We are a combat-robot club with a lathe, a mill, welding sets and a small folding brake; flat cutting can be sent out. We need a box-shaped heavyweight combat robot for arena events, one that rams with its front and carries a powered spinning weapon at its rear.

1. Quantity: one machine a year, built by members.
2. Mass ready to fight: no more than 100 kg, the limit of the weight class.
3. It must fit our transport crate with the weapon on: 1,050 mm long, 900 mm wide and 300 mm high inside.
4. It must drive and fight either way up without righting itself, with at least 30 mm of clear height under the body both ways.
5. Top speed of at least 14 km/h, and it must turn on the spot.
6. The weapon must store at least 3 kJ. Its mounting must survive a blow that stops it within 50 mm.
7. Motor power of 2,250 W in all, at the shafts. Batteries of 25.6 V, to suit our charger (29.2 V, 10 A). One charge must last a three-minute match.
8. Loads: a 20 g frontal ram (19.6 kN on the whole robot), 2,500 N on any one wheel in a landing, and an opponent lying on top (1,000 N).
9. Safety: a marshal must be able to cut all power by hand from outside, whichever way up it lies. The weapon must lock for handling. If the radio is lost, everything must stop, the weapon within 60 s.
10. Batteries and electrics must be within reach in 10 minutes between matches, with one hand tool.
11. Cost: about £8,000 for materials, bought parts and outside cutting. Members' time is free.

## Design

Mass governs everything here, so I settle the layout first and spend kilograms only where a load asks for them.

**Running either way up**

A righting arm costs mass and time, so I let the tyres stand out through both top and bottom. Kart tyres of 266 mm fit under the 300 mm limit. The body is built about the axles' mid-plane, and its lowest points, the screw heads on the corner guards, stay 34 mm off the floor either way up. Two wheels would leave one end dragging, so there are four.

The weapon has to respect the same symmetry. A vertical disc of 330 mm would break the height limit and lift the tyres off the floor. A horizontal one near mid-height works both ways up: its teeth pass 133 to 153 mm above the floor, or 113 to 133 mm inverted. A very low opponent can get beneath it, so a 30 mm high wall guards the belt and pulley there.

**Three motors and where their power goes**

The 2,250 W divides into three identical brushed 750 W motors, one for each side and one for the weapon. A motor for every wheel would add two more at 3.8 kg each, which the mass limit can't bear. Brushed industrial motors and chains also suit the £8,000 better than brushless motors with gearboxes.

At 3,200 rpm the wheels need about 10:1. In one stage from a 12-tooth pinion that means 120 teeth, which even in 06B chain is 364 mm across, larger than the tyre. I use two stages through a layshaft midway between the axles: 12 to 45 teeth, then 12 to 32 for each wheel. The wheels turn at 320 rpm, and 320 × π × 0.266 m × 60 gives 16 km/h.

Each side gives 2.24 × 10 × 0.96² = 20.6 N m rated and 71 N m at the controller's limit of 130 A. Turning on the spot drags the tyres sideways: 981 N × 0.238 m / (2 × 0.293 m) × 0.133 m is 53 N m a side at a friction of 1. That is over the rating for some seconds but under the peak. In a push, both sides together reach 142 / 0.133 = 1,070 N, about the robot's weight, so the tyres slip before the drive gives up.

Each drive motor slides 8 mm to tension its own chain. A polyethylene slipper takes up each wheel chain, which lets the axles stay fixed.

**Frame and wheels**

Two folded 3 mm steel rails run the full length, 328 mm apart, with thin folded walls ahead of them and outside, and a flat bulkhead between. At a rail's largest window 300 mm² of steel remains, so the ram puts 19,600 / 2 / 300 = 33 MPa there on average. Behind the front wall, though, it passes two necks of 10 × 3 mm a rail: alone they'd see 4,900 / 30 = 163 MPa, mostly shear, and S235 yields near 136.

An axle held only by the rail would put 2,500 N × 126 mm = 315 N m into a 3 mm web. I add a bolted side frame and hold each 25 mm axle at both ends. Taken at mid-span, the landing then gives 2,500 × 209 / 4 / 1,534 = 85 MPa in 7075 aluminium, and about 70 MPa in the side frame's tubes.

The armour is screwed on, and the front plate's top edge is riveted as well. The 4 mm front plate weighs about 2.6 kg in titanium and would weigh 4.5 kg in steel, so the outside is titanium. Cost keeps titanium off the bottom, which is 2.5 mm aluminium. Straps and guards of 2.5 mm titanium are bent at an inside radius of 6.5 mm: the strain is 2.5 / 15.5 = 16%, inside the sheet's 20% or so.

**The disc and its blow**

Mass belongs at the rim. A 20 mm wear-steel plate between two 10 mm rings makes a rim 40 mm thick and 24 mm wide, 6.8 kg in all. At 2,000 rpm that rim alone stores 3.06 kJ; with spokes, teeth and hub I estimate 3.7 kJ. A belt gives the 1.6:1 reduction and slips when the disc stops dead, which spares the motor.

Stopping 3.7 kJ in 50 mm means about 75 kN. On a shaft held only from below, the lever is 91 mm and a 30 mm shaft would see 2,570 MPa. I therefore clamp a fixed shaft between two supports. The upper one takes 75 × 95 / 141 = 50.5 kN, and the shaft sees 50.5 kN × 30.5 mm / 2,650 mm³ = 580 MPa, and 57 more from the nut's 40 kN, against roughly 900 for 42CrMo4 tempered like a strong bolt.

The supports are 8 mm 7075 plates bolted to steel cleats welded into the corners of rails and bulkhead. Dowels take the blow and screws only hold down. Each upper dowel carries 25 kN across and 28 kN along, 38 kN together, or 396 MPa on its hole on average. I estimate that it begins to tilt near 43 kN, which is a thin margin. As 75 kN is only the blow's average, a peak 13% higher uses it up.

The hub runs on two taper rollers, back to back. Their widths vary by more than the end play allows, so the spacer between them is 54 mm, deliberately short, and a pack of shim rings sets the play to 0.03 to 0.08 mm. The same stack sets the upper support's height. Its cleats are welded about 1 mm low, and slotted shims fill the gap at each screw.

**Power and stopping**

Two 12.8 V, 20 Ah batteries in series lie ahead of centre and balance the disc. Even 200 A for the whole match takes 10 Ah. Two removable links stand in the supply, one under an oval hole in the top plate and one under an oval hole in the bottom. Either cuts all three drives and the radio, and one faces up whichever plate the robot lies on. When the radio's pulses stop, a contactor puts the disc's motor across a 0.68 ohm resistor. The time constant is about 14 s, and with friction I expect rest in some 25 s. A pin through both supports and a spoke locks the disc for handling. Cables cross the rails in grommets, and none crosses a moving joint.

**Making and assembling one**

For a single machine no tooling pays. Sheet parts are laser-cut and folded, round parts turned, sprocket teeth milled, and the frame welded on a flat jig. Tyres, chains, bearings, motors, batteries and controllers are bought.

The order is frame, lower support and bottom plate, then drives, wheels, side frames, electrics, disc, batteries and armour. The top plate closes it, and the two link plugs go in last. No strap lies over the plate, so its own 20 M8 screws free it with one 5 mm key.

**Against the brief**

- Quantity: met; nothing needs tooling beyond simple jigs. Whether the club's brake folds the 3 mm rails is to be asked.
- Mass: estimated at 99.6 kg; to be tested on the scales. There is almost no reserve, and any repair must weigh no more than what it replaces. Larger dowels add under 0.1 kg, and 3 mm rear panels would save 0.3 kg.
- Crate: met, at 941 × 787 × 266 mm.
- Either way up: 34 mm clear, or about 32 with the tyres' sag at 2 bar; to be measured, with more air if it is under 30.
- Speed: met, at 16 km/h. Turning on the spot: met, for seconds at a time.
- Weapon energy: met, at 3.7 kJ. Its mounting: not shown until larger dowels are drawn and the peak force is worked out; then to be tested, with the dowels and the upper bearing, which takes some 60 kN, as the weak places.
- Motor power, battery voltage and match length: met, at 2,250 W, 25.6 V and 10 of 20 Ah. Eight cells at 3.65 V suit the 29.2 V charger.
- Ram: not shown. The rails see 33 MPa on average and more round their holes, but the front windows must be lower unless the flanges relieve the necks; how far the front plate and its 1.5 mm wall dent is to be tested.
- Landing: met, at 85 MPa of some 500 in the axle and 70 of 235 in the tubes.
- Opponent on top: not shown. Across the rails, 1,000 × 328 / 4 on a strip 328 mm wide gives 240 MPa, close to yield in the titanium and, inverted, in the aluminium. The titanium would sag 16 mm, onto the disc's motor 5 mm below, so both plates need closer support.
- Power cut and weapon lock: met. Stopping on lost radio: to be tested, about 25 s expected; the controllers' failsafe stops the wheels.
- Access in 10 minutes: one key is enough to reach them, though undoing a terminal also takes a spanner; the time is to be tested.
- Cost: not costed; a priced parts list must come first. Three like motors, chain drives, flat-cut parts and the aluminium bottom serve it.

design.py (build123d, millimetres) builds the pieces and their assembly, and ends with product, the parts list, where each made piece names the folder of its shop programs. Its other words: bodies: what moves as one, the first standing still; joins: how the copies of a body hold; joints: a tree, each at 0 in the pose drawn; couples: gears, screws, belts and cables; rolls: how it runs on the floor; cables: drawn only; order: each copy with the way it comes from, and how far; show: about six seconds of the product at work; along: threaded on before the wire is fixed; yearly: how many are made in a year; spec: the ratings, loads, sizes and flows of such a product; drives: what moves each axis. Part 1 of 4:

FILE: design.py
"""An invertible four-wheel heavyweight combat robot with a rear disc."""
import math
from collections import defaultdict
from functools import cache

from build123d import *


# x points to the right, y to the rear. Heights are measured from the mid-plane, about which the robot is invertible.

# ---- Tyres and rims
TYRE_D, TYRE_W, TYRE_WALL = 266, 114, 8
TYRE_X = 293
MID = TYRE_D / 2
TREAD_BLOCKS, TREAD_DEPTH, TREAD_GAP = 40, 4, 6
TREAD_GROOVES = (7, 29)
RIM_SEAT, RIM_FLANGE, RIM_W, RIM_WALL, RIM_WEB = 127, 147, 90, 2.5, 4
VALVE_R, VALVE_D, VALVE_NOTCH = 47, 7.8, 10  # a pump's chuck of 20 fits between the hub and the rim's well
RIM_PCD, RIM_BOLTS = 107, 3  # the halves' own bolts, which hold the air when the wheel is off its hub

# ---- Chains: pitch, roller, inner width, width over the inner link, pin, pin length, more for the connecting link, plate height, waist, outer plate, tooth width
CHAIN_06B = dict(pitch=9.525, roller=6.35, inner=5.72, link=8.53, pin=3.28, width=13.5, joint=3.3, high=8.26, waist=8.26, plate=1.05, tooth=5.3)  # ISO 606
CHAIN_08B = dict(pitch=12.7, roller=8.51, inner=7.75, link=11.3, pin=4.45, width=17, joint=3.9, high=11.81, waist=9.4, plate=1.55, tooth=7.2)  # ISO 606
MOTOR_TEETH, LAY_WHEEL_TEETH, MOTOR_LINKS = 12, 45, 52
LAY_TEETH, WHEEL_TEETH, WHEEL_LINKS = 12, 32, 60
JOINT_LINK = 7  # a side's two wheel chains are closed so far along their upper runs, and their spring clips then never meet
CHAIN_SLACK = 0.3  # the axles stand this much nearer than a taut chain allows, so that it always closes


def pitch_radius(chain, teeth):
    return chain["pitch"] / 2 / math.sin(math.pi / teeth)


def chain_centres(chain, first, second, links):
    """Distance between the axes of two sprockets under a taut chain."""
    span = links * chain["pitch"] / 3
    for _ in range(30):
        lean = math.asin((pitch_radius(chain, first) - pitch_radius(chain, second)) / span)
        span = (links - (first + second) / 2 - (first - second) * lean / math.pi) * chain["pitch"] / 2 / math.cos(lean)
    return span


MOTOR_STAGE = (CHAIN_06B, LAY_WHEEL_TEETH, MOTOR_TEETH, MOTOR_LINKS)
WHEEL_STAGE = (CHAIN_08B, LAY_TEETH, WHEEL_TEETH, WHEEL_LINKS)
AXLE_Y = chain_centres(*WHEEL_STAGE) - CHAIN_SLACK
MOTOR_Y = -chain_centres(*MOTOR_STAGE)

# ---- Screw holes
M3_CLEAR, M4_CLEAR, M6_CLEAR, M8_CLEAR, M10_CLEAR = 3.2, 4.5, 6.6, 9, 11
M8_NUT_HOLE, M10_NUT_HOLE = 10.5, 12.5  # take the pilots of DIN 929 weld nuts
COUNTERSINK = 13.44  # takes an ISO 10642 M6 head
CLINCH_HOLE = 5.4  # takes an M4 self-clinching nut
RIVET_D, RIVET_HOLE = 4, 4.1
PITCH = {3: 0.5, 4: 0.7, 6: 1, 8: 1.25, 10: 1.5}
TAP_DRILL = {6: 5, 8: 6.8, 10: 8.5}
EDGE = 0.5  # lead-in chamfer of turned pieces
EDGE_BREAK = 0.3  # chamfer on the cut edges of the large outside plates, from both faces; straps, guards, strips and rear panels are tumbled

# ---- Frame
HALF_H, HALF_L = 89, 378
RAIL_X, RAIL_T, RAIL_FLANGE, RAIL_NARROW = 164, 3, 54, 26
RAIL_TONGUE = 62
RAIL_WINDOWS = [(-305, 68, 124), (80, 64, 100)]  # y, length, height
SHIELD, SHIELD_T, SHIELD_ZS = (84, 140), 1.5, (0, -13)  # one lies over each window
RAIL_SCALLOPS = [(-360, -256), (-220, -130), (-92, -16), (16, 92), (130, 220), (256, 340)]
DISC_NOTCH_Y, DISC_NOTCH_H = 328, 84
MAIN_GROMMET_YS, LEAD_GROMMET_Y, GROMMET_Z, GROMMET_HOLE, GROMMET_BORE = (-80, -54), 60, 70, 20, 12
WALL_T, WALL_FLANGE, WALL_SCREW = 1.5, 32, 20
WELL_Y = 95
WALL_BOLT_XS, WALL_BOLT_Z = (254, 352), 58
CHAIN_WINDOW_X, CHAIN_WINDOW_H = 234, 124
FRONT_WINDOWS = [(0, 130, 88), (112, 70, 88)]  # x, width, height; the wall is whole ahead of the tyres
WINDOW_R = 10
TUBE_X, TUBE, TUBE_WALL, TUBE_R = 368, 20, 2, 3
POST_H = 2 * (HALF_H - TUBE)
LUG_T, LUG_W, LUG_NECK, LUG_EAR = 3, 48, 24, 24
AXLE_PLATE_T, AXLE_PLATE_W, AXLE_PLATE_HOLE = 6, 56, 32
WELD_PLAY, AXLE_SLOT = 0.5, (25.3, 2)  # what a bolted frame has to spare at each wall; width and travel of its axle holes
SHIM = (24, 20)  # slotted shims, chosen at assembly, fill that play at each screw
BOSS_D, BOSS_T = 44, 6
BULKHEAD_Y, BULKHEAD_T, BELT_NOTCH = 212.5, 2.5, (136, 39)
ANGLE, ANGLE_T = 25, 3
REAR_BAR_Y = 346
CLEAT_T, CLEAT_L, CLEAT_WIDE, CLEAT_NARROW, CLEAT_KNEE = 8, 100, 46, 26, 35
CLEAT_Y = BULKHEAD_Y + BULKHEAD_T
CLEAT_SPAN = 132  # over a rail's two cleats, which are welded on a setting block; it is less than the disc's bearing stack, and shims fill the rest
CLEAT_SCREWS, CLEAT_DOWEL = [(14, 47), (14, 85)], (24, 20)  # from the corner between rail and bulkhead
DOWEL_D, DOWEL_L, DOWEL_PRESS = 12, 24, 0.02  # ISO 8734

# ---- Armour
LID_T, ARMOUR_T, SIDE_T = 2.5, 4, 3
LID_X, LID_REAR, LID_WELL_X, LID_WELL_Y, LID_WELL_R = 372, 380, 231, 131, 28
LID_FRONT_TIP, LID_REAR_TIP = (262, 322), (254, 316)  # how far the tip reaches, and where it leaves the wheel opening
OVAL_AT, OVAL = (268, -64), (96, 48)
SCREW_RAIL_X, SCREW_WELL_X, SCREW_TAB_X = 203, 289, 359
SCREW_RAIL_YS = (-238, 0, 238)
SCREW_END_XS = (-84, 0, 84)
SCREW_END_Y, SCREW_WELL_Y, SCREW_BAR_Y = HALF_L - WALL_SCREW, WELL_Y + WALL_SCREW, 360
FRONT_SCREWS = [(-192, 58), (-24, 58), (229, 58), (-237, -75), (-161, -75), (96, -75), (266, -75)]
FRONT_HALF_W, FRONT_DROP, FRONT_NOTCH = 386, 98, (347, 72)
FRONT_NICK = (-219, 14, 12)  # x, width, depth
RIVETS, RIVET_PITCH, RIVET_Z = 17, 41, 80
OPENING_X = 175
STRAP_T, STRAP_W, STRAP_TAB = 2.5, 38, 52
STRAP_R = 6.5  # inside the bends of straps and corner guards; titanium cracks in a tighter cold bend
GUARD_W, GUARD_TAB_W, GUARD_RETURN = 45, 36, 28
TAB_PLAY = 0.3  # under each tab of the side armour
SIDE_X = TUBE_X + TUBE + SIDE_T + STRAP_T
END_Y = HALF_L + ARMOUR_T + WELD_PLAY + STRAP_T
STRAP_H = 2 * (HALF_H + TAB_PLAY + STRAP_T)
GUARD_H = STRAP_H + 2 * LID_T
SIDE_PANEL_H = GUARD_H - 2 * (STRAP_T + STRAP_R)
SIDE_PANEL_L, STRIP_END_X = 2 * (END_Y - STRAP_T - STRAP_R), SIDE_X - STRAP_T - STRAP_R  # panels and edge strips end where the corner guards' bends begin
STRIP_SCREW_XS, STRIP_SCREW_Y = (274, 305), 361
REAR_STRIP_W, REAR_STRIP_SCREW, SEAM = 36, (239, 10), 2  # the small screw's x, and how far it stands ahead of the rear wall

# ---- Wheel hubs and axles, z along the axle from the tyre's middle
AXLE_D, AXLE_FIT, AXLE_THREAD = 25, 0.02, 24  # g6 in the bearings
CAP_D, CAP_T = 34, 6
BEARING_D, BEARING_W, BEARING_RING = 52, 15, 33.6  # 6205
CIRCLIP_GROOVE, CIRCLIP_T, CIRCLIP_SLOT = 55, 2, 2.15  # DIN 472
SPACER_D, END_SPACER_L, SLIP = 32, 42, 0.5
HUB_D, HUB_FLANGE_D, HUB_FLANGE_T, HUB_PCD, HUB_SCREWS = 64, 96, 11, 80, 4
HUB_FROM, HUB_TO = -99, 40
LOCK_WASHER_T = 2.5
PRESS, CUP_PRESS, PILOT = 0.03, 0.06, 0.06  # interference of the wheels' and of the disc's bearing seats in aluminium; play of a spigot
BEARING_ZS = (RAIL_X + RAIL_T + END_SPACER_L - TYRE_X, TUBE_X - END_SPACER_L - BEARING_W - TYRE_X)
MIDDLE_SPACER_L = BEARING_ZS[1] - BEARING_ZS[0] - BEARING_W
AXLE_FROM = RAIL_X - BOSS_T + 0.5
AXLE_L = TUBE_X + AXLE_PLATE_T - 0.5 - AXLE_FROM

# ---- Layshafts and chain slippers
LAY_D, LAY_FROM, LAY_L = 20, 128, 145
LAY_KEY, LAY_KEY_X, LAY_KEY_DEPTH = (6, 6, 70), 198, 3.5  # DIN 6885
UNIT_BOLTS, UNIT_FLANGE = 90, 12  # UCFL204
LAY_HOLE, PLATE_X, PLATE_FLANGE, PLATE_WAIST, PLATE_WINDOW = 44, 234, 33, (160, 118), (42, 92)
LAY_HUB, LAY_WHEEL_L, LAY_BORE, LAY_SPACER_D, LAY_SPACER_L = 34, 20.5, 20.02, 30, 13
LAY_WHEEL_HOLES, LAY_WHEEL_WINDOWS = (4, 9, 100), (4, 25, 84)  # count, diameter, pitch circle
DOUBLE_L, PINION_HUB, PINION_L = 31, 25, 25  # stock sprockets: 08B for two single chains, and 06B-1
STACK_L = LAY_WHEEL_L + DOUBLE_L + 2 * LAY_SPACER_L  # it fills the room between the two bearings' inner rings
STACK_X = (RAIL_X + PLATE_X + RAIL_T - STACK_L) / 2
DOUBLE_X = STACK_X + LAY_WHEEL_L + LAY_SPACER_L
MOTOR_CHAIN_X = STACK_X + LAY_WHEEL_L - CHAIN_06B["tooth"] / 2
REAR_CHAIN_X, FRONT_CHAIN_X = DOUBLE_X + CHAIN_08B["tooth"] / 2, DOUBLE_X + DOUBLE_L - CHAIN_08B["tooth"] / 2
SPROCKET_SEAT = DOUBLE_X + DOUBLE_L - TYRE_X
SLIPPER_Y, SLIPPER_D, SLIPPER_L, SLIPPER_TRAVEL = 160, 22, 40, 36  # the travel takes up 15 mm of chain, more than a half link
RIB_D, RIB_W = 30, 7  # the chain's rollers roll on the rib, and its plates touch nothing
POST_D, POST_SPIGOT, POST_THREAD, POST_PRESS, POST_END = 22, 14, 20, 0.1, 2.5
POST_L = DOUBLE_X + (DOUBLE_L - SLIPPER_L) / 2 - RAIL_X - RAIL_T
POST_GROOVE, POST_SLOT, POST_CLIP_T = 13.4, 1.1, 1  # DIN 471
CHAIN_LEAN = math.asin((pitch_radius(CHAIN_08B, WHEEL_TEETH) - pitch_radius(CHAIN_08B, LAY_TEETH)) / AXLE_Y)
SLIPPER_Z = (pitch_radius(CHAIN_08B, LAY_TEETH) + SLIPPER_Y * math.sin(CHAIN_LEAN) + (CHAIN_08B["roller"] + RIB_D) / 2) / math.cos(CHAIN_LEAN)

# ---- Motors, 24 V, 750 W
MOTOR_D, MOTOR_L, MOTOR_PCD, MOTOR_SPIGOT = 108, 130, 80, 30
MOTOR_SHAFT, MOTOR_SHAFT_L, MOTOR_KEY, MOTOR_KEY_Z, MOTOR_KEY_DEPTH = 12, 36, (4, 4, 25), 21, 2.5
MOTOR_LEADS, MOTOR_SLEEVE = (-118, -104), 6
MOTOR_TRAVEL = 8
MOTOR_RPM, MOTOR_TORQUE, STAGE_EFFICIENCY = 3200, 2.24, 0.96  # N m at 40 A
DRIVE_PEAK, DISC_PEAK = 7.7, 9.6  # N m at the controllers' limits of 130 A and 160 A

# ---- Disc
DISC_Y, DISC_D, DISC_T, RING_T, RING_W = 390, 310, 20, 10, 24
DISC_CENTRE_D, SPOKE_WIDE, SPOKE_NARROW, SPOKE_R = 128, 70, 28, 14
TOOTH_W, TOOTH_FOOT, TOOTH_TIP, TOOTH_BOLTS, NOTCH_R = 44, 129, 165, 22, 6
RING_BOLT_R = (DISC_D - RING_W) / 2
RING_BOLT_ANGLES = (60, 120, 240, 300)
DISC_PCD, DISC_SCREWS = 100, 6
ROTOR_D, ROTOR_FLANGE_D, ROTOR_FLANGE_T, ROTOR_SHOULDER, ROTOR_BORE = 80, 120, 15, 88, 55
ROTOR_FROM, ROTOR_TO, ROTOR_SEAT = -77, 48, 35
ROTOR_KEY, ROTOR_KEY_DEPTH = (8, 7, 20), 4
TAPER_BORE, TAPER_D, TAPER_T, TAPER_CONE, TAPER_CUP = 30, 62, 25, 25, 19.5  # 33206
END_PLAY = 0.05  # of the two taper rollers, 0.03 to 0.08 with the shaft's nut at 150 N m; it is drawn at the upper one
SEAL_BORE, SEAL_W = 40, 7
SUPPORT_T, SUPPORT_LOW, SUPPORT_NOSE = 8, -HALF_H, (80, 50)
SUPPORT_FOOT, SUPPORT_CROTCH = 46, (24, -42)
LOCK_R, LOCK_HOLE, LOCK_SPOKE_HOLE, LOCK_EAR = 96, 10.2, 11, 28
LOCK_D, LOCK_GRIP, LOCK_TIP, LOCK_BALL, LOCK_SHOULDER, LOCK_TAB, LOCK_RING = 10, 150, 9.5, 4, (14, 3), (5, 10), (25, 2)
SLEEVE_L = ROTOR_FROM + ROTOR_SEAT - TAPER_T - SUPPORT_LOW - SUPPORT_T
CONE_SPACER_D, CONE_SPACER_L, CONE_SHIM_BORE = 36, 54, 30.1  # spacer and shims stay inside the rollers' cages
CONE_SPACER_Z = ROTOR_FROM + ROTOR_SEAT - TAPER_T + TAPER_CONE
CONE_SHIM_T = ROTOR_TO - ROTOR_FROM - 2 * (ROTOR_SEAT - TAPER_T + TAPER_CONE) + END_PLAY - CONE_SPACER_L  # a pack of 1 to 2, chosen at assembly, sets the end play
SUPPORT_HIGH = CONE_SPACER_Z + CONE_SPACER_L + CONE_SHIM_T + TAPER_CONE + SLEEVE_L  # the upper support lies on the bearing stack
CLEAT_TOP = SUPPORT_LOW + SUPPORT_T + CLEAT_SPAN
SUPPORT_SHIM_T = SUPPORT_HIGH - CLEAT_TOP  # a pack of 0.5 to 2.2, chosen at assembly, fills the gap at each of the upper support's screws
SHAFT_HEAD, SHAFT_HEAD_T, SHAFT_FLATS, SHAFT_THREAD, SHAFT_PITCH, SHAFT_END = 42, 6, 36, 20, 1.5, 89
SHAFT_WASHER = (21, 37, 4)  # EN 14399-5, hardened: it carries the nut across the upper support's bore
SHAFT_SHOULDER, THREAD_CHAMFER = 59, 1.2  # the shoulder ends inside the upper support, clear of the nut's washer
SHAFT_RELIEF, GRIND_RELIEF = (17.6, 3), (29.4, 2)  # diameter, width

# ---- Belt drive, section A
BELT_W, BELT_H, BELT_PITCH_H, BELT_ANGLE, BELT_L = 13, 8, 3.3, 40, 830
DISC_PULLEY_D, MOTOR_PULLEY_D, PULLEY_W, GROOVE_DEPTH, BELT_Z = 128, 80, 20, 12, -64
MOTOR_PULLEY_BORE, PULLEY_SEAT = MOTOR_SHAFT + 0.02, 18
FENDER_RS, FENDER_H, FENDER_AHEAD = (72, 84), 30, 20  # the belt's guard
FENDER_SCREWS, FENDER_SCREW_ANGLE, FENDER_THREAD = 5, 40, 15


def belt_centres():
    span = BELT_L / 3
    for _ in range(30):
        lean = math.asin((DISC_PULLEY_D - MOTOR_PULLEY_D) / 2 / span)
        span = (BELT_L - DISC_PULLEY_D * (math.pi / 2 + lean) - MOTOR_PULLEY_D * (math.pi / 2 - lean)) / 2 / math.cos(lean)
    return span


DISC_MOTOR_Y, DISC_MOTOR_Z = DISC_Y - belt_centres(), BELT_Z + PULLEY_SEAT
MOTOR_PLATE, MOTOR_PLATE_T, MOTOR_PILLARS, MOTOR_PILLAR_D = (148, 108), 6, (128, 54), 16
BELT_SLACKEN, BELT_TAKE_UP = 10, 25  # how far the motor slides to the rear and to the front
MOTOR_PILLAR_L = DISC_MOTOR_Z - MOTOR_PLATE_T + HALF_H

# ---- Batteries
BATTERY, BATTERY_Y, BATTERY_POLES, BATTERY_POLE_Z, POLE_H = (181, 167, 77), -256, 144, -20, 4
CRADLE_T, CRADLE_W, CRADLE_H, CRADLE_WALL_W, CRADLE_PLAY = 3, 224, 26, 100, 0.5
CRADLE_WINDOW, CRADLE_EAR = (80, 116), 12
PAD, PAD_T, PAD_FITTED = (170, 150), 8, 5.5
PILLAR_X, PILLAR_YS, PILLAR_D, PILLAR_THREAD = 101, (-289, -179), 20, 24
PILLAR_AHEAD = 20  # the right rear pillar stands so much further forward, clear of the pack's plus lug
LID_SPACER_D = 20
CRADLE_TOP = -HALF_H + CRADLE_T
PILLAR_L = 2 * (BATTERY[2] + PAD_FITTED)
LID_SPACER_L = HALF_H - CRADLE_TOP - PILLAR_L - CRADLE_T

# ---- Electrics
MOUNT_D, MOUNT_H, TRAY_T = 20, 20, 5
TRAY_TOP = -HALF_H + MOUNT_H + TRAY_T
TRAY_FRONT, TRAY_STEP, TRAY_NOTCH, TRAY_REAR = (118, -38), (154, 42), (80, 64), 198
MOUNTS = [(-41, -26), (41, -26), (-144, 186), (144, 186)]
CONTROLLER, CONTROLLER_XS, CONTROLLER_Y = (64, 84, 16), (-82, 0, 82), 14
CONTROLLER_POLES, CONTROLLER_FEET, CONTROLLER_SOCKET = (34, 64), (48, 36), -26
CONTACTOR, CONTACTOR_AT, CONTACTOR_PITCH, CONTACTOR_FEET = (40, 72, 58), (102, 150), 24, 40
RESISTOR, RESISTOR_AT, RESISTOR_FEET, RESISTOR_LEADS = (60, 40, 14), (112, 30), 72, [(-23, 13), (4, 13)]
BUS, BUS_X, BUS_Y, BUS_PITCH = (16, 10, 110), 135, 106, 22  # the lugs stay within the tray's edge, which sways on its mounts
BOARD, BOARD_T, BOARD_AT, BOARD_HOLES, STANDOFF_L = (44, 70), 1.6, (-102, 120), (36, 62), 10
BOARD_PLUGS = {"supply": (-14.5, 19.5), "receiver": (0, 29), "coil": (14, 19), "left link": (-12.25, -19), "right link": (13.5, -19), "controllers": (0, -28.5)}
PLUG_H = 7
RECEIVER, RECEIVER_AT, RECEIVER_AERIALS = (40, 26, 14), (-102, 180), {"left": (-15, 6), "right": (-7, 6)}
FUSE, FUSE_AT, FUSE_POLES, FUSE_FEET = (32, 100, 16), (138, -272), 51, 80
LINK, LINK_AT, LINK_POLES, LINK_SCREWS, LINK_SCREW_Z, LINK_MATED = (46, 21, 64), (269, -73.5, -48), 21, 36, 32, 104
LINK_PULL = {"right": 80, "left": 50}  # a plug is free after 24; the one that looks down has only the room to the floor
LINK_LOOP_D, LINK_LOOP_R, LINK_LOOP_RISE = 4, 14, 10  # a finger goes through the loop
BRACKET_T, BRACKET_XS, BRACKET_ZS, BRACKET_SHELF, BRACKET_FOLD_X = 2, (PLATE_X + RAIL_T, 325), (-28, 48), 50, 296
BRACKET_Y = LINK_AT[1] - LINK[1] / 2 - BRACKET_T
BRACKET_ARM, BRACKET_RELIEF = 26, 8
LAMP_AT, AERIAL_AT, CHARGE_AT, CHARGE_FUSE_AT = (304, -53), (305, -73), (258, -50), (283, -50)
LAMP_HOLE, AERIAL_HOLE, CHARGE_HOLE = 12.2, 6.5, 16.2

# ---- Bought units and cables
UNIT_W, UNIT_L, UNIT_HUB, UNIT_MIDDLE, UNIT_SEAT, UNIT_OUTER_W = 60, 113, 25.5, 15, 47, 17  # UCFL204
UNIT_RING_D, UNIT_RING_FROM, UNIT_RING_L, UNIT_GRUB_Z = 28.2, 2.3, 31, 28.5
ROLLER_D, ROLLERS, RACE_ANGLE, ROLLER_LEAN, RACE_APEX, ROLLER_MIDDLE = 7.5, 16, 14, 12, -96, 110  # 33206
MOTOR_THREAD, ARMATURE_D = 14, 72
POLE_D, POLE_THREAD = 14, 10
FAN, FAN_H, COIL_Z = 40, 12, 16
LAMP_BARREL, LAMP_H, AERIAL_BARREL, AERIAL_H, CHARGE_BARREL, CHARGE_FUSE_BARREL = 24, 18, 10, 36, 16, 35
LUGS = {  # M6 tubular lugs: thickness and width of the palm, tube, reach, and where an upright tube stands
    "Main lug": (3, 17, 11, 34, 0), "Upright main lug": (3, 17, 11, 34, 15), "Angled lug": (2, 11, 7, 24, 13), "Twin lug": (2, 11, 9, 24, 13), "Small lug": (2, 12, 4, 24, 0)}
MAIN_D, FEED_D, BRAKE_D, CORE_D, BEND = 11, 6.5, 5, 1.6, 3.15  # 35, 10, 6 and 0.33 mm2; bend radius in diameters
CONTROL_D, WIRE_D, COAX_D = 4, 3, 2  # four cores; two cores, or one of 1.5 mm2; the aerials' leads
BUNDLE = {"control": (-1.9, 0), "charge": (2.1, -0.9), "coax": (1.3, 2.5)}  # where each lead lies in a clip: outward and up
BUS_LUG_ANGLE, BUS_MAIN_HEADINGS = 50, (-100, -65)
BATTERY_LUG_ANGLE, BATTERY_LEAD = 35, 30  # the lugs lean toward the mid-plane, clear of the cradles' lips; from a lug to its cable's first corner
BOLT_FLANGE, BOLT_HEAD, BOLT_FLATS = 14.2, 6.6, 10
BOOT_WALL, BOOT_GRIP = 1, 0.94  # a boot is stretched by 6% over what it grips
BUS_WASHER, BOLT_CAP_WALL = (6.4, 18, 1.6), 1.5  # ISO 7093 M6, under the tray, and the cap over it
CLIP_D, CLIP_W, CLIP_T, CLIP_SCREW, CLIP_END, CLIP_GAP = 8, 10, 1.2, 12, 17, 0.2  # nylon P-clip
CLIP_AXIS, CLIP_LEGS = CLIP_D / 2 + CLIP_T, 2 * CLIP_T + CLIP_GAP
LANE_X, BULKHEAD_CLIP_X, BULKHEAD_CLIP_ZS = 129, 68, (-29, GROMMET_Z)
RESISTOR_SCREWS = [(RESISTOR_AT[0] + s * RESISTOR_FEET / 2, RESISTOR_AT[1]) for s in (1, -1)]
BULKHEAD_SCREWS = [(s * BULKHEAD_CLIP_X, z + way * CLIP_SCREW) for z, way in zip(BULKHEAD_CLIP_ZS, (1, -1)) for s in (1, -1)]

LOW = (Align.CENTER, Align.CENTER, Align.MIN)
HIGH = (Align.CENTER, Align.CENTER, Align.MAX)
BOTH = (1, -1)


# ======================================================================== sketches and features that several pieces share

def channel(width, flange, thick, radius, plane):
    """Section of a folded channel: its back lies on the sketch's x axis, its flanges point up."""
    with BuildSketch(plane) as section:
        RectangleRounded(width, 3 * flange, radius + thick, align=(Align.CENTER, Align.MIN))
        with Locations((0, thick)):
            RectangleRounded(width - 2 * thick, 3 * flange, radius, align=(Align.CENTER, Align.MIN), mode=Mode.SUBTRACT)
        Rectangle(width, flange, align=(Align.CENTER, Align.MIN), mode=Mode.INTERSECT)
    return section.sketch


def drilled(*holes, plane=Plane.XY):
    """Circles: each argument is a diameter and its centres."""
    with BuildSketch(plane) as sketch:
        for diameter, centres in holes:
            with Locations(*centres):
                Circle(diameter / 2)
    return sketch.sketch


def mirrored(points):
    return [*points, *[(-x, y) for x, y in points if x]]


def on_circle(diameter, count, start=0):
    return [(diameter / 2 * math.cos(a), diameter / 2 * math.sin(a)) for a in (math.radians(start + 360 * k / count) for k in range(count))]


def tapped_section(size, depth):
    """Half section of a blind tapped hole that goes down from z = 0, with its countersink and the drill's point."""
    core, floor = TAP_DRILL[size] / 2, depth + 3 * PITCH[size]
    with BuildSketch(Plane.XZ) as section:
        Polygon((0, 0), (0, -floor - 0.6 * core), (core, -floor), (core, -depth), (size / 2, -depth), (size / 2, -EDGE), (size / 2 + EDGE, 0), align=None)
    return section.sketch


def tapped_hole(size, depth):
    with BuildPart() as hole:
        revolve(tapped_section(size, depth), Axis.Z)
    return hole.part


def end_rims(part):
    """The round edges of a turned piece's two ends."""
    ends = part.edges().filter_by(GeomType.CIRCLE).group_by(Axis.Z)
    return ends[0] + ends[-1]


def bore_rims(part, bore):
    """The two edges of a bore along z, the lower one first."""
    return part.edges().filter_by(GeomType.CIRCLE).filter_by(lambda edge: math.isclose(edge.radius, bore / 2)).sort_by(Axis.Z)


def sleeve(outside, bore, length):
    with BuildPart() as part:
        Cylinder(outside / 2, length, align=LOW)
        Cylinder(bore / 2, length, align=LOW, mode=Mode.SUBTRACT)
        chamfer(end_rims(part), EDGE)
    return part.part


def pillar(outside, length, size, depth):
    """A rod with a tapped hole in each end."""
    with BuildPart() as part:
        Cylinder(outside / 2, length, align=LOW)
        chamfer(part.edges().filter_by(GeomType.CIRCLE), 2 * EDGE)
        with Locations(Pos(0, 0, length), Rot(180, 0, 0)):
            add(tapped_hole(size, depth), mode=Mode.SUBTRACT)
    return part.part


def keyway(key, floor, middle):
    """Outline of a closed keyway along z, on its floor at x = floor."""
    with BuildSketch(Plane.YZ.offset(floor)) as slot:
        with Locations((0, middle)):
            SlotOverall(key[2], key[0], rotation=90)
    return slot.sketch


def key_slot(bore, key, key_depth, length):
    """A hub's keyway on +x, from z = -length to length."""
    with BuildPart() as slot:
        Box(bore / 2 + key[1] - key_depth + 0.3, key[0], 2 * length, align=(Align.MIN, Align.CENTER, Align.CENTER))
    return slot.part


# ======================================================================== frame

MOTOR_HOLES = on_circle(MOTOR_PCD, 4)
DRIVE_MOTOR_BOLTS = MOTOR_HOLES[1:]  # a drive motor's rear hole stays empty: it lies behind the layshaft's wheel, where no spanner turns
GROMMET_HOLES = [*[(y, -GROMMET_Z) for y in MAIN_GROMMET_YS], *[(LEAD_GROMMET_Y, s * GROMMET_Z) for s in BOTH]]


@cache
def make_rail():
    """Inner rail, lying on its web: X runs to the rear, Z outboard."""
    front = -HALF_L + WALL_FLANGE
    with BuildPart() as rail:
        extrude(channel(2 * HALF_H, RAIL_FLANGE, RAIL_T, RAIL_T, Plane.YZ.offset(front)), HALF_L - front)
        with Locations((front, 0)):  # tongue that reaches into the front wall
            Box(WALL_FLANGE - WALL_T, 2 * RAIL_TONGUE, RAIL_T, align=(Align.MAX, Align.CENTER, Align.MIN))
        with BuildSketch():
            for y, length, height in RAIL_WINDOWS:
                with Locations((y, 0)):
                    RectangleRounded(length, height, WINDOW_R)
            with Locations((HALF_L, 0)):
                RectangleRounded(2 * (HALF_L - DISC_NOTCH_Y), DISC_NOTCH_H, WINDOW_R)
            with Locations((MOTOR_Y, 0)):  # the motor slides to tighten its chain
                SlotCenterToCenter(MOTOR_TRAVEL, LAY_HOLE)
                with Locations(*DRIVE_MOTOR_BOLTS):
                    SlotCenterToCenter(MOTOR_TRAVEL, M6_CLEAR)
            with GridLocations(2 * SLIPPER_Y, 2 * SLIPPER_Z - SLIPPER_TRAVEL, 2, 2):
                SlotCenterToCenter(SLIPPER_TRAVEL, M8_CLEAR, rotation=90)
        extrude(amount=RAIL_T, mode=Mode.SUBTRACT)
        extrude(drilled((AXLE_D, [(-AXLE_Y, 0), (AXLE_Y, 0)]), (LAY_HOLE, [(0, 0)]), (M10_NUT_HOLE, [(0, s * UNIT_BOLTS / 2) for s in BOTH]),
                        (GROMMET_HOLE, GROMMET_HOLES)), RAIL_T, mode=Mode.SUBTRACT)
        with BuildSketch(Plane.XZ):  # the flanges are narrow between their screws
            for start, end in RAIL_SCALLOPS:
                with Locations(((start + end) / 2, RAIL_FLANGE)):
                    RectangleRounded(end - start, 2 * (RAIL_FLANGE - RAIL_NARROW), WINDOW_R)
            with Locations(*[(y, SCREW_RAIL_X - RAIL_X) for y in (*SCREW_RAIL_YS, SCREW_END_Y)]):
                Circle(M8_NUT_HOLE / 2)
        extrude(amount=HALF_H, both=True, mode=Mode.SUBTRACT)
    return rail.part


@cache
def make_shield():
    """Keeps what the chains and tyres throw out of the electrics."""
    with BuildPart() as shield:
        with BuildSketch():
            RectangleRounded(*SHIELD, WINDOW_R)
        extrude(amount=SHIELD_T)
    return shield.part


FRONT_FLANGE_XS = (*SCREW_END_XS, -SCREW_RAIL_X, SCREW_RAIL_X, -SCREW_TAB_X, SCREW_TAB_X)
CORNER_SCREWS = mirrored([(WALL_BOLT_XS[1], WALL_BOLT_Z)])
FRONT_RIVETS = [((k - (RIVETS - 1) / 2) * RIVET_PITCH, RIVET_Z) for k in range(RIVETS)]


@cache
def make_front_wall():
    """Lying on its web: Y points down, Z to the rear."""
    with BuildPart() as wall:
        extrude(channel(2 * HALF_H, WALL_FLANGE, WALL_T, WALL_T, Plane.YZ), TUBE_X, both=True)
        with BuildSketch():
            for x, width, height in FRONT_WINDOWS:
                with Locations(*mirrored([(x, 0)])):
                    RectangleRounded(width, height, WINDOW_R)
        extrude(amount=WALL_T, mode=Mode.SUBTRACT)
        extrude(drilled((M8_NUT_HOLE, [(x, -z) for x, z in FRONT_SCREWS]), (M8_CLEAR, [(x, -z) for x, z in CORNER_SCREWS]), (RIVET_HOLE, [(x, -z) for x, z in FRONT_RIVETS])),
                WALL_T, mode=Mode.SUBTRACT)
        extrude(drilled((M8_NUT_HOLE, [(x, WALL_SCREW) for x in FRONT_FLANGE_XS]), (CLINCH_HOLE, mirrored([(x, HALF_L - STRIP_SCREW_Y) for x in STRIP_SCREW_XS])), plane=Plane.XZ),
                HALF_H, both=True, mode=Mode.SUBTRACT)
    return wall.part


@cache
def make_cross_wall():
    """End of a wheel well, lying on its web: X outboard from the robot's centre, Z toward the tyre."""
    start = RAIL_X + RAIL_FLANGE
    with BuildPart() as wall:
        extrude(channel(2 * HALF_H, WALL_FLANGE, WALL_T, WALL_T, Plane.YZ.offset(start)), TUBE_X - start)
        with Locations((start, 0)):  # reaches in to the rail's web
            Box(RAIL_FLANGE - RAIL_T, 2 * (HALF_H - 2 * RAIL_T), WALL_T, align=(Align.MAX, Align.CENTER, Align.MIN))
        with BuildSketch():
            with Locations((RAIL_X, 0)):  # the chains pass here
                RectangleRounded(2 * (CHAIN_WINDOW_X - RAIL_X), CHAIN_WINDOW_H, WINDOW_R)
            with Locations(*[(x, s * WALL_BOLT_Z) for x in WALL_BOLT_XS for s in BOTH]):
                Circle(M8_NUT_HOLE / 2)
        extrude(amount=WALL_T, mode=Mode.SUBTRACT)
        extrude(drilled((M8_NUT_HOLE, [(SCREW_WELL_X, WALL_SCREW), (SCREW_TAB_X, WALL_SCREW)]), (CLINCH_HOLE, [REAR_STRIP_SCREW]), plane=Plane.XZ), HALF_H, both=True, mode=Mode.SUBTRACT)
    return wall.part


@cache
def make_bulkhead():
    with BuildPart() as plate:
        with BuildSketch():
            Rectangle(2 * RAIL_X, 2 * HALF_H)
            with Locations((0, -HALF_H)):  # the belt passes here
                RectangleRounded(BELT_NOTCH[0], 2 * BELT_NOTCH[1], WINDOW_R, mode=Mode.SUBTRACT)
            with Locations(*BULKHEAD_SCREWS, *RESISTOR_SCREWS):
                Circle(M4_CLEAR / 2, mode=Mode.SUBTRACT)
        extrude(amount=BULKHEAD_T)
    return plate.part


@cache
def make_rear_bar():
    """Steel angle along X with its corner on the axis, drilled for weld nuts in the leg that lies on z = 0."""
    with BuildPart() as bar:
        with BuildSketch(Plane.YZ):
            Rectangle(ANGLE, ANGLE_T, align=Align.MIN)
            Rectangle(ANGLE_T, ANGLE, align=Align.MIN)
        extrude(amount=RAIL_X, both=True)
        extrude(drilled((M8_NUT_HOLE, [(x, SCREW_BAR_Y - REAR_BAR_Y) for x in SCREW_END_XS])), ANGLE_T, mode=Mode.SUBTRACT)
    return bar.part


@cache
def make_cleat():
    """Gusset in the corner of rail and bulkhead: X runs inboard, Y to the rear. Its dowel takes a strike, its screws hold the support down."""
    with BuildPart() as cleat:
        with BuildSketch():
            Polygon((0, 0), (CLEAT_WIDE, 0), (CLEAT_WIDE, CLEAT_KNEE), (CLEAT_NARROW, CLEAT_L), (0, CLEAT_L), align=None)
        extrude(amount=CLEAT_T)
        extrude(drilled((8, CLEAT_SCREWS), (DOWEL_D - DOWEL_PRESS, [CLEAT_DOWEL])), CLEAT_T, mode=Mode.SUBTRACT)  # M8
    return cleat.part


@cache
def make_axle_boss():
    with BuildPart() as boss:
        Cylinder(BOSS_D / 2, BOSS_T, align=LOW)
        Hole(AXLE_D / 2)
    return boss.part


@cache
def make_side_tube():
    with BuildPart() as tube:
        with BuildSketch(Plane.YZ):
            RectangleRounded(TUBE, TUBE, TUBE_R)
            RectangleRounded(TUBE - 2 * TUBE_WALL, TUBE - 2 * TUBE_WALL, TUBE_R - TUBE_WALL, mode=Mode.SUBTRACT)
        extrude(amount=HALF_L, both=True)
    return tube.part


@cache
def make_side_lug():
    """Post of a side frame, with two ears that bolt to a wall: X outboard from the robot's centre."""
    outer = TUBE_X + TUBE
    with BuildPart() as lug:
        with BuildSketch():
            with Locations((outer, 0)):
                Rectangle(LUG_W, POST_H, align=(Align.MAX, Align.CENTER))
            with Locations((outer - LUG_W, 0)):
                RectangleRounded(2 * (LUG_W - LUG_NECK), POST_H - 2 * LUG_EAR, WINDOW_R, mode=Mode.SUBTRACT)
            with Locations(*[(WALL_BOLT_XS[1], s * WALL_BOLT_Z) for s in BOTH]):
                Circle(M8_NUT_HOLE / 2, mode=Mode.SUBTRACT)
        extrude(amount=LUG_T)
    return lug.part


@cache
def make_axle_plate():
    """The axle finds its place in the slot, and its cap clamps it there."""
    with BuildPart() as plate:
        with BuildSketch():
            Rectangle(AXLE_PLATE_W, POST_H)
            SlotCenterToCenter(AXLE_SLOT[1], AXLE_SLOT[0], mode=Mode.SUBTRACT)
            with GridLocations(0, 0.6 * POST_H, 1, 2):
                Circle(AXLE_PLATE_HOLE / 2, mode=Mode.SUBTRACT)
        extrude(amount=AXLE_PLATE_T)
    return plate.part


@cache
def make_bearing_plate():
    """Carries the layshaft's outer bearing between two cross walls: X runs to the rear, Z outboard."""
    with BuildPart() as plate:
        extrude(channel(2 * (WELL_Y - WELD_PLAY), PLATE_FLANGE, RAIL_T, RAIL_T, Plane.XZ), POST_H / 2, both=True)
        with BuildSketch():
            with Locations(*[(0, s * POST_H / 2) for s in BOTH]):  # cables pass above and below
                RectangleRounded(PLATE_WAIST[0], POST_H - PLATE_WAIST[1], WINDOW_R / 2)
            with Locations(*mirrored([(0.6 * WELL_Y, 0)])):
                RectangleRounded(*PLATE_WINDOW, WINDOW_R)
        extrude(amount=RAIL_T, mode=Mode.SUBTRACT)
        extrude(drilled((LAY_HOLE, [(0, 0)]), (M10_NUT_HOLE, [(0, s * UNIT_BOLTS / 2) for s in BOTH])), RAIL_T, mode=Mode.SUBTRACT)
        extrude(drilled((M8_CLEAR, [(s * WALL_BOLT_Z, WALL_BOLT_XS[0] - PLATE_X) for s in BOTH]), plane=Plane.YZ), WELL_Y, both=True, mode=Mode.SUBTRACT)
    return plate.part


# ======================================================================== armour

DECK_SCREWS = [*[(x, -SCREW_END_Y) for x in SCREW_END_XS], *mirrored([(SCREW_RAIL_X, y) for y in (-SCREW_END_Y, *SCREW_RAIL_YS)]),
               *mirrored([(SCREW_WELL_X, s * SCREW_WELL_Y) for s in BOTH])]
BAR_SCREWS = [(x, SCREW_BAR_Y) for x in SCREW_END_XS]
SUPPORT_SCREWS = mirrored([(RAIL_X - x, CLEAT_Y + y) for x, y in CLEAT_SCREWS])
SUPPORT_DOWELS = mirrored([(RAIL_X - CLEAT_DOWEL[0], CLEAT_Y + CLEAT_DOWEL[1])])
PILLARS = [*[(-PILLAR_X, y) for y in PILLAR_YS], (PILLAR_X, PILLAR_YS[0]), (PILLAR_X, PILLAR_YS[1] - PILLAR_AHEAD)]
PILLAR_FEET = [(sx * MOTOR_PILLARS[0] / 2, DISC_MOTOR_Y + (BELT_SLACKEN - BELT_TAKE_UP + sy * MOTOR_PILLARS[1]) / 2) for sx in BOTH for sy in BOTH]
FUSE_SCREWS = [(FUSE_AT[0], FUSE_AT[1] + s * FUSE_FEET / 2) for s in BOTH]


def deck_outline():
    """Outline of the top and bottom plates; the four wheel openings are open to the sides, and no strap lies over a plate."""
    step, tab = HALF_L + ARMOUR_T - REAR_STRIP_W - SEAM, (SIDE_X - STRAP_TAB - SEAM, SCREW_WELL_Y - STRAP_W / 2 - SEAM)
    wing = [(LID_WELL_X, LID_WELL_Y), (tab[0], LID_WELL_Y), tab, (LID_X, tab[1])]
    half = [(LID_FRONT_TIP[0], -HALF_L), (LID_FRONT_TIP[0], -HALF_L + 10), (LID_WELL_X, -LID_FRONT_TIP[1]), *[(x, -y) for x, y in wing],
            *reversed(wing), (LID_WELL_X, LID_REAR_TIP[1]), (LID_REAR_TIP[0], step), (OPENING_X - SEAM, step), (OPENING_X - SEAM, LID_REAR)]
    with BuildSketch() as deck:
        Polygon(*half, *[(-x, y) for x, y in reversed(half)], align=None)
        fillet(deck.vertices().filter_by(lambda v: math.isclose(abs(v.X), LID_WELL_X)), LID_WELL_R)
        fillet(deck.vertices().filter_by(lambda v: math.isclose(abs(v.X), tab[0])), SEAM)
    return deck.sketch


@cache
def make_top_plate():
    with BuildPart() as plate:
        extrude(deck_outline(), LID_T)
        with BuildSketch():
            with Locations(OVAL_AT):  # the upper link is pulled out, and the charger plugged in, through here
                SlotOverall(*OVAL)
        extrude(amount=LID_T, mode=Mode.SUBTRACT)
        extrude(drilled((M8_CLEAR, DECK_SCREWS + BAR_SCREWS + PILLARS[:2])), LID_T, mode=Mode.SUBTRACT)
    return plate.part


@cache
def make_bottom_plate():
    with BuildPart() as plate:
        extrude(deck_outline(), LID_T)
        with BuildSketch():
            with Locations((-OVAL_AT[0], OVAL_AT[1])):  # the lower link is pulled out through here when the robot is on its back
                SlotOverall(*OVAL)
        extrude(amount=LID_T, mode=Mode.SUBTRACT)
        extrude(drilled((M8_CLEAR, DECK_SCREWS + SUPPORT_SCREWS + PILLARS), (M6_CLEAR, PILLAR_FEET + MOUNTS + FUSE_SCREWS), (SHAFT_HEAD + 24, [(0, DISC_Y)])), LID_T, mode=Mode.SUBTRACT)
    return plate.part


@cache
def make_front_plate():
    half = [(FRONT_NOTCH[0], -FRONT_DROP), (FRONT_NOTCH[0], -FRONT_NOTCH[1]), (FRONT_HALF_W, -FRONT_NOTCH[1]), (FRONT_HALF_W, HALF_H + LID_T)]
    with BuildPart() as plate:
        with BuildSketch() as outline:
            Polygon(*half, *[(-x, y) for x, y in reversed(half)], align=None)
            fillet(outline.vertices(), 3)
            with Locations((FRONT_NICK[0], -FRONT_DROP)):
                RectangleRounded(FRONT_NICK[1], 2 * FRONT_NICK[2], 2, mode=Mode.SUBTRACT)
        extrude(amount=ARMOUR_T)
        extrude(drilled((M8_CLEAR, FRONT_SCREWS + CORNER_SCREWS), (RIVET_HOLE, FRONT_RIVETS)), ARMOUR_T, mode=Mode.SUBTRACT)
    return plate.part


@cache
def make_side_panel():
    with BuildPart() as panel:
        with BuildSketch():
            RectangleRounded(SIDE_PANEL_L, SIDE_PANEL_H, 2)
            with GridLocations(2 * SCREW_WELL_Y, SIDE_PANEL_H, 2, 2):  # room for the straps' bends
                RectangleRounded(STRAP_W + 2 * SEAM, GUARD_H - STRAP_H, 1, mode=Mode.SUBTRACT)
        extrude(amount=SIDE_T)
    return panel.part


@cache
def make_rear_panel():
    """X outboard from the robot's centre."""
    with BuildPart() as panel:
        with BuildSketch():
            with Locations((OPENING_X, 0)):
                RectangleRounded(FRONT_HALF_W - OPENING_X, 2 * HALF_H, 2, align=(Align.MIN, Align.CENTER))
        extrude(amount=ARMOUR_T)
        extrude(drilled((M8_CLEAR, [(x, s * WALL_BOLT_Z) for x in WALL_BOLT_XS for s in BOTH])), ARMOUR_T, mode=Mode.SUBTRACT)
    return panel.part


@cache
def make_strap():
    """Lying on its back: Z points inboard."""
    with BuildPart() as strap:
        extrude(channel(STRAP_H, STRAP_TAB, STRAP_T, STRAP_R, Plane.YZ), STRAP_W / 2, both=True)
        extrude(drilled((M8_CLEAR, [(0, SIDE_X - SCREW_TAB_X)]), plane=Plane.XZ), STRAP_H, both=True, mode=Mode.SUBTRACT)
    return strap.part

@cache
def make_corner_guard():
    """A strap with a return round the corner; the return's outer face lies on x = 0."""
    bend = STRAP_T + STRAP_R
    with BuildPart() as guard:
        extrude(channel(GUARD_H, STRAP_TAB, STRAP_T, STRAP_R, Plane.YZ.offset(-GUARD_W)), GUARD_TAB_W)
        with BuildSketch(Plane.XZ):
            RectangleRounded(2 * GUARD_W, 2 * GUARD_W, bend, align=(Align.MAX, Align.MIN))
            with Locations((-STRAP_T, STRAP_T)):
                RectangleRounded(2 * GUARD_W, 2 * GUARD_W, STRAP_R, align=(Align.MAX, Align.MIN), mode=Mode.SUBTRACT)
            Rectangle(GUARD_W, GUARD_RETURN, align=(Align.MAX, Align.MIN), mode=Mode.INTERSECT)
        extrude(amount=GUARD_H / 2 - bend - 2, both=True)
        extrude(drilled((M8_CLEAR, [(SCREW_END_Y - END_Y, SIDE_X - SCREW_TAB_X)]), plane=Plane.XZ), GUARD_H, both=True, mode=Mode.SUBTRACT)
    return guard.part


def edge_strip(start, width, *holes):
    """X outboard from the robot's centre, Y inward from the strip's outer edge."""
    with BuildPart() as strip:
        with BuildSketch():
            with Locations((start, 0)):
                RectangleRounded(STRIP_END_X - start, width, 2, align=Align.MIN)
        extrude(amount=LID_T)
        extrude(drilled(*holes), LID_T, mode=Mode.SUBTRACT)
    return strip.part


@cache
def make_front_strip():
    return edge_strip(LID_FRONT_TIP[0] + SEAM, WALL_FLANGE, (M4_CLEAR, [(x, HALF_L - STRIP_SCREW_Y) for x in STRIP_SCREW_XS]), (M8_CLEAR, [(SCREW_TAB_X, WALL_SCREW)]))


@cache
def make_rear_strip():
    return edge_strip(OPENING_X, REAR_STRIP_W, (M8_CLEAR, [(x, WALL_SCREW + ARMOUR_T) for x in (SCREW_RAIL_X, SCREW_WELL_X, SCREW_TAB_X)]),
                      (M4_CLEAR, [(REAR_STRIP_SCREW[0], REAR_STRIP_SCREW[1] + ARMOUR_T)]))


# ======================================================================== wheels and their drive

@cache
def make_axle():
    return pillar(AXLE_D - AXLE_FIT, AXLE_L, 10, AXLE_THREAD)


@cache
def make_axle_cap():
    return sleeve(CAP_D, M10_CLEAR, CAP_T)


@cache
def make_end_spacer():
    return sleeve(SPACER_D, AXLE_D + SLIP, END_SPACER_L)


@cache
def make_middle_spacer():
    return sleeve(SPACER_D, AXLE_D + SLIP, MIDDLE_SPACER_L)


HUB_HOLES, RIM_HOLES = on_circle(HUB_PCD, HUB_SCREWS, 180 / HUB_SCREWS), on_circle(RIM_PCD, RIM_BOLTS, 180)
HUB_FLANGES = (SPROCKET_SEAT, -RIM_WEB - HUB_FLANGE_T)
CIRCLIP_ZS = (BEARING_ZS[0] + BEARING_W, BEARING_ZS[1] - CIRCLIP_SLOT)


@cache
def make_wheel_hub():
    with BuildPart() as hub:
        with Locations((0, 0, HUB_FROM)):
            Cylinder((HUB_D - PILOT) / 2, HUB_TO - HUB_FROM, align=LOW)
        with Locations(*[(0, 0, z) for z in HUB_FLANGES]):
            Cylinder(HUB_FLANGE_D / 2, HUB_FLANGE_T, align=LOW)
        Hole((BEARING_D - PRESS) / 2)  # P7 for both 6205 bearings, which stop on the circlips
        chamfer(end_rims(hub), 2 * EDGE)
        with Locations(*[(0, 0, z) for z in CIRCLIP_ZS]):
            Cylinder(CIRCLIP_GROOVE / 2, CIRCLIP_SLOT, align=LOW, mode=Mode.SUBTRACT)
        extrude(drilled((8, HUB_HOLES)), -HUB_FROM, both=True, mode=Mode.SUBTRACT)  # M8 through both flanges
    return hub.part


@cache
def make_rim_half():
    """Half of a 5 inch rim; the two halves meet on z = 0."""
    with BuildPart() as rim:
        Cylinder(RIM_SEAT / 2, RIM_W / 2, align=LOW)
        with Locations((0, 0, RIM_W / 2)):
            Cylinder(RIM_FLANGE / 2, RIM_WALL, align=LOW)
        with Locations((0, 0, RIM_WEB)):
            Cylinder(RIM_SEAT / 2 - RIM_WALL, RIM_W, align=LOW, mode=Mode.SUBTRACT)
        Hole(HUB_D / 2)
        chamfer(end_rims(rim), EDGE)
        extrude(drilled((M8_CLEAR, HUB_HOLES), (M6_CLEAR, RIM_HOLES)), RIM_WEB, mode=Mode.SUBTRACT)
        with BuildSketch():  # the valve lies between the halves
            SlotCenterPoint((RIM_SEAT / 2, 0), (VALVE_R, 0), VALVE_NOTCH)
        extrude(amount=VALVE_NOTCH / 2, mode=Mode.SUBTRACT)
    return rim.part


def tip_radius(chain, teeth):
    return round(pitch_radius(chain, teeth) + 0.21 * chain["pitch"], 1)


def tooth_gap(chain, teeth):
    """One gap of an ISO 606 sprocket, on +x: the roller's seat, a point on the flank and the flank's end beyond the tips."""
    seat, flank, spread = 0.505 * chain["roller"], 0.12 * chain["roller"] * (teeth + 2), math.radians(70 - 45 / teeth)
    pitch_r, reach = pitch_radius(chain, teeth), tip_radius(chain, teeth) + 0.3
    end = Vector(pitch_r - seat * math.cos(spread), seat * math.sin(spread))
    centre = Vector(pitch_r - (seat + flank) * math.cos(spread), (seat + flank) * math.sin(spread))
    turn = math.atan2(centre.Y, centre.X) - math.acos((centre.length ** 2 + reach ** 2 - flank ** 2) / (2 * centre.length * reach))
    tip = Vector(reach * math.cos(turn), reach * math.sin(turn))
    return pitch_r - seat, end, centre + ((end + tip) / 2 - centre).normalized() * flank, tip, centre


def tooth_taper(chain):
    """How far down the tooth its sides lean in, and by how much."""
    return chain["pitch"] / 2, 0.13 * chain["pitch"]


def toothed_plate(chain, teeth):
    """Sprocket plate centred on z = 0, with a gap on +x; the teeth narrow toward their tips."""
    floor, end, flank, tip, _ = tooth_gap(chain, teeth)
    outside, half, (reach, taper) = tip_radius(chain, teeth), chain["tooth"] / 2, tooth_taper(chain)
    with BuildPart() as plate:
        with BuildSketch(Plane.XZ):
            root = outside - reach
            Polygon((0, -half), (root, -half), (outside, taper - half), (outside, half - taper), (root, half), (0, half), align=None)
        revolve(axis=Axis.Z)
        with BuildSketch(mode=Mode.PRIVATE) as gap:
            with BuildLine():
                ThreePointArc(end, (floor, 0), (end.X, -end.Y))
                ThreePointArc((end.X, -end.Y), (flank.X, -flank.Y), (tip.X, -tip.Y))
                Polyline((tip.X, -tip.Y), (outside + 1, -tip.Y), (outside + 1, tip.Y), tip)
                ThreePointArc(tip, flank, end)
            make_face()
        with BuildSketch():
            with PolarLocations(0, teeth):
                add(gap.sketch)
        extrude(amount=half, both=True, mode=Mode.SUBTRACT)
    return plate.part


@cache
def make_wheel_sprocket():
    with BuildPart() as sprocket:
        add(toothed_plate(CHAIN_08B, WHEEL_TEETH))
        extrude(drilled((HUB_D, [(0, 0)]), (M8_CLEAR, HUB_HOLES)), CHAIN_08B["tooth"], both=True, mode=Mode.SUBTRACT)
        chamfer(bore_rims(sprocket, HUB_D)[-1], EDGE)
    return sprocket.part


@cache
def make_sprocket_spacer():
    """Sets a rear wheel's sprocket into the inner chain's plane."""
    with BuildPart() as spacer:
        add(sleeve(HUB_FLANGE_D, HUB_D, FRONT_CHAIN_X - REAR_CHAIN_X))
        with Locations(*HUB_HOLES):
            Hole(M8_CLEAR / 2)
    return spacer.part


@cache
def make_layshaft():
    with BuildPart() as shaft:
        Cylinder((LAY_D - AXLE_FIT) / 2, LAY_L, align=LOW)  # h7 for the flanged units
        chamfer(end_rims(shaft), 2 * EDGE)
        extrude(keyway(LAY_KEY, LAY_D / 2 - LAY_KEY_DEPTH, LAY_KEY_X - LAY_FROM), LAY_D, mode=Mode.SUBTRACT)
    return shaft.part


LAY_WHEEL_SCREWS = on_circle(LAY_WHEEL_HOLES[2], LAY_WHEEL_HOLES[0], 180 / LAY_WHEEL_HOLES[0])


@cache
def make_layshaft_wheel():
    """Hub on +z, keyway under the tooth on +x; its slim hub reaches through the rail to the bearing."""
    with BuildPart() as wheel:
        add(toothed_plate(CHAIN_06B, LAY_WHEEL_TEETH), rotation=(0, 0, 180))
        Cylinder(LAY_HUB / 2, LAY_WHEEL_L - CHAIN_06B["tooth"] / 2, align=LOW)
        Hole(LAY_BORE / 2)
        chamfer(bore_rims(wheel, LAY_BORE), EDGE)
        add(key_slot(LAY_BORE, LAY_KEY, LAY_KEY_DEPTH, LAY_WHEEL_L), mode=Mode.SUBTRACT)
        extrude(drilled((LAY_WHEEL_HOLES[1], LAY_WHEEL_SCREWS), (LAY_WHEEL_WINDOWS[1], on_circle(LAY_WHEEL_WINDOWS[2], LAY_WHEEL_WINDOWS[0]))), CHAIN_06B["tooth"], both=True, mode=Mode.SUBTRACT)
    return wheel.part


@cache
def make_layshaft_spacer():
    """Keeps the chains a connecting link's room apart; it slides over the key."""
    with BuildPart() as spacer:
        add(sleeve(LAY_SPACER_D, LAY_D + SLIP, LAY_SPACER_L))
        add(key_slot(LAY_D, LAY_KEY, LAY_KEY_DEPTH, LAY_SPACER_L), mode=Mode.SUBTRACT)
    return spacer.part


@cache
def make_slipper_post():
    with BuildPart() as post:
        Cylinder(POST_D / 2, POST_L, align=LOW)
        Cylinder((POST_SPIGOT + POST_PRESS) / 2, POST_L + SLIPPER_L + POST_END, align=LOW)  # a press fit in the slipper
        chamfer(end_rims(post), EDGE)
        with Locations((0, 0, POST_L + SLIPPER_L)):  # a circlip keeps the slipper on when it has crept
            Cylinder(POST_D / 2, POST_SLOT, align=LOW, mode=Mode.SUBTRACT)
            Cylinder(POST_GROOVE / 2, POST_SLOT, align=LOW)
        add(tapped_hole(8, POST_THREAD), rotation=(180, 0, 0), mode=Mode.SUBTRACT)
    return post.part


RIB_Z = REAR_CHAIN_X - RAIL_X - RAIL_T - POST_L


@cache
def make_slipper():
    with BuildPart() as slipper:
        add(sleeve(SLIPPER_D, POST_SPIGOT, SLIPPER_L))
        with Locations((0, 0, RIB_Z - RIB_W / 2)):
            add(sleeve(RIB_D, POST_SPIGOT + 4 * EDGE, RIB_W))
    return slipper.part


# ======================================================================== disc

RING_BOLTS = [*[(s * RING_BOLT_R, t * TOOTH_BOLTS / 2) for s in BOTH for t in BOTH],
              *[(RING_BOLT_R * math.cos(math.radians(a)), RING_BOLT_R * math.sin(math.radians(a))) for a in RING_BOLT_ANGLES]]
DISC_HOLES, LOCK_HOLES = on_circle(DISC_PCD, DISC_SCREWS), [(0, s * LOCK_R) for s in BOTH]


@cache
def make_disc():
    """The teeth sit on the x axis, at the ends of the two wide spokes; the lock pin goes through either narrow one."""
    with BuildPart() as disc:
        Cylinder(DISC_D / 2, DISC_T, align=LOW)
        with BuildSketch() as windows:
            Circle(DISC_D / 2 - RING_W)
            Circle(DISC_CENTRE_D / 2, mode=Mode.SUBTRACT)
            Rectangle(DISC_D, SPOKE_WIDE, mode=Mode.SUBTRACT)
            Rectangle(SPOKE_NARROW, DISC_D, mode=Mode.SUBTRACT)
            fillet(windows.vertices(), SPOKE_R)
        extrude(amount=DISC_T, mode=Mode.SUBTRACT)
        with BuildSketch():
            with Locations(*mirrored([(DISC_D / 2, 0)])):
                RectangleRounded(DISC_D - 2 * TOOTH_FOOT, TOOTH_W, NOTCH_R)
        extrude(amount=DISC_T, mode=Mode.SUBTRACT)
        extrude(drilled((ROTOR_D, [(0, 0)]), (M10_CLEAR, DISC_HOLES), (M8_CLEAR, RING_BOLTS[4:]), (LOCK_SPOKE_HOLE, LOCK_HOLES)), DISC_T, mode=Mode.SUBTRACT)
        chamfer(bore_rims(disc, ROTOR_D)[0], 2 * EDGE)
    return disc.part


@cache
def make_rim_ring():
    with BuildPart() as ring:
        Cylinder(DISC_D / 2, RING_T, align=LOW)
        Hole(DISC_D / 2 - RING_W)
        with Locations(*RING_BOLTS):
            Hole(M8_CLEAR / 2)
    return ring.part


TOOTH_HALF = TOOTH_W / 2 - 0.1
TOOTH_OUTLINE = [(TOOTH_FOOT, -TOOTH_HALF), (DISC_D / 2 - 1, -TOOTH_HALF), (TOOTH_TIP - 1, TOOTH_HALF - 8), (TOOTH_TIP - 1.5, TOOTH_HALF), (TOOTH_FOOT, TOOTH_HALF)]


@cache
def make_tooth():
    """In the disc's own coordinates: it strikes with its +y face, and its back is relieved."""
    with BuildPart() as tooth:
        with BuildSketch() as outline:
            Polygon(*TOOTH_OUTLINE, align=None)
            fillet(outline.vertices().group_by(Axis.X)[0], NOTCH_R + 1)
        extrude(amount=DISC_T)
        with Locations(*RING_BOLTS[:2]):
            Hole(M8_CLEAR / 2)
    return tooth.part


PULLEY_TOP = BELT_Z + PULLEY_W / 2
ROTOR_KEY_Z = BELT_Z - 1


@cache
def make_disc_hub():
    with BuildPart() as hub:
        with Locations((0, 0, ROTOR_FROM)):
            Cylinder((ROTOR_D - PILOT) / 2, ROTOR_TO - ROTOR_FROM, align=LOW)
        Cylinder(ROTOR_FLANGE_D / 2, ROTOR_FLANGE_T, align=HIGH)
        Cylinder(ROTOR_SHOULDER / 2, -PULLEY_TOP, align=HIGH)
        Hole(ROTOR_BORE / 2)
        with Locations((0, 0, ROTOR_FROM), (0, 0, ROTOR_TO - ROTOR_SEAT)):  # R7 for the 33206 cups and the seals, which go into the warmed hub and stay tight to 100 C
            Cylinder((TAPER_D - CUP_PRESS) / 2, ROTOR_SEAT, align=LOW, mode=Mode.SUBTRACT)
        chamfer(end_rims(hub), 2 * EDGE)
        extrude(drilled((10, DISC_HOLES)), -ROTOR_FLANGE_T, mode=Mode.SUBTRACT)  # M10
        extrude(keyway(ROTOR_KEY, ROTOR_D / 2 - ROTOR_KEY_DEPTH, ROTOR_KEY_Z), ROTOR_KEY[1], mode=Mode.SUBTRACT)
    return hub.part


@cache
def make_disc_shaft():
    """The head bears on z = 0."""
    shoulder, end = SHAFT_SHOULDER - SUPPORT_LOW, SHAFT_END - SUPPORT_LOW
    with BuildPart() as shaft:
        Cylinder(SHAFT_HEAD / 2, SHAFT_HEAD_T, align=HIGH)
        Cylinder((TAPER_BORE - AXLE_FIT) / 2, shoulder, align=LOW)  # g6 in the cones
        chamfer(end_rims(shaft), 2 * EDGE)
        Cylinder(SHAFT_HEAD, GRIND_RELIEF[1], align=LOW, mode=Mode.SUBTRACT)
        Cylinder(GRIND_RELIEF[0] / 2, GRIND_RELIEF[1], align=LOW)
        Cylinder(SHAFT_RELIEF[0] / 2, end, align=LOW)
        with Locations((0, 0, end)):
            Cylinder(SHAFT_THREAD / 2, end - shoulder - SHAFT_RELIEF[1], align=HIGH)  # M20 x 1.5
        chamfer(shaft.edges().group_by(Axis.Z)[-1], THREAD_CHAMFER)
        Box(SHAFT_HEAD, SHAFT_FLATS, 3 * end, mode=Mode.INTERSECT)
    return shaft.part


@cache
def make_seal_sleeve():
    return sleeve(SEAL_BORE, TAPER_BORE, SLEEVE_L)


@cache
def make_cone_spacer():
    """It is shorter than any pair of taper rollers needs; the shim rings on it make up the length that gives their end play."""
    return sleeve(CONE_SPACER_D, TAPER_BORE + SLIP, CONE_SPACER_L)
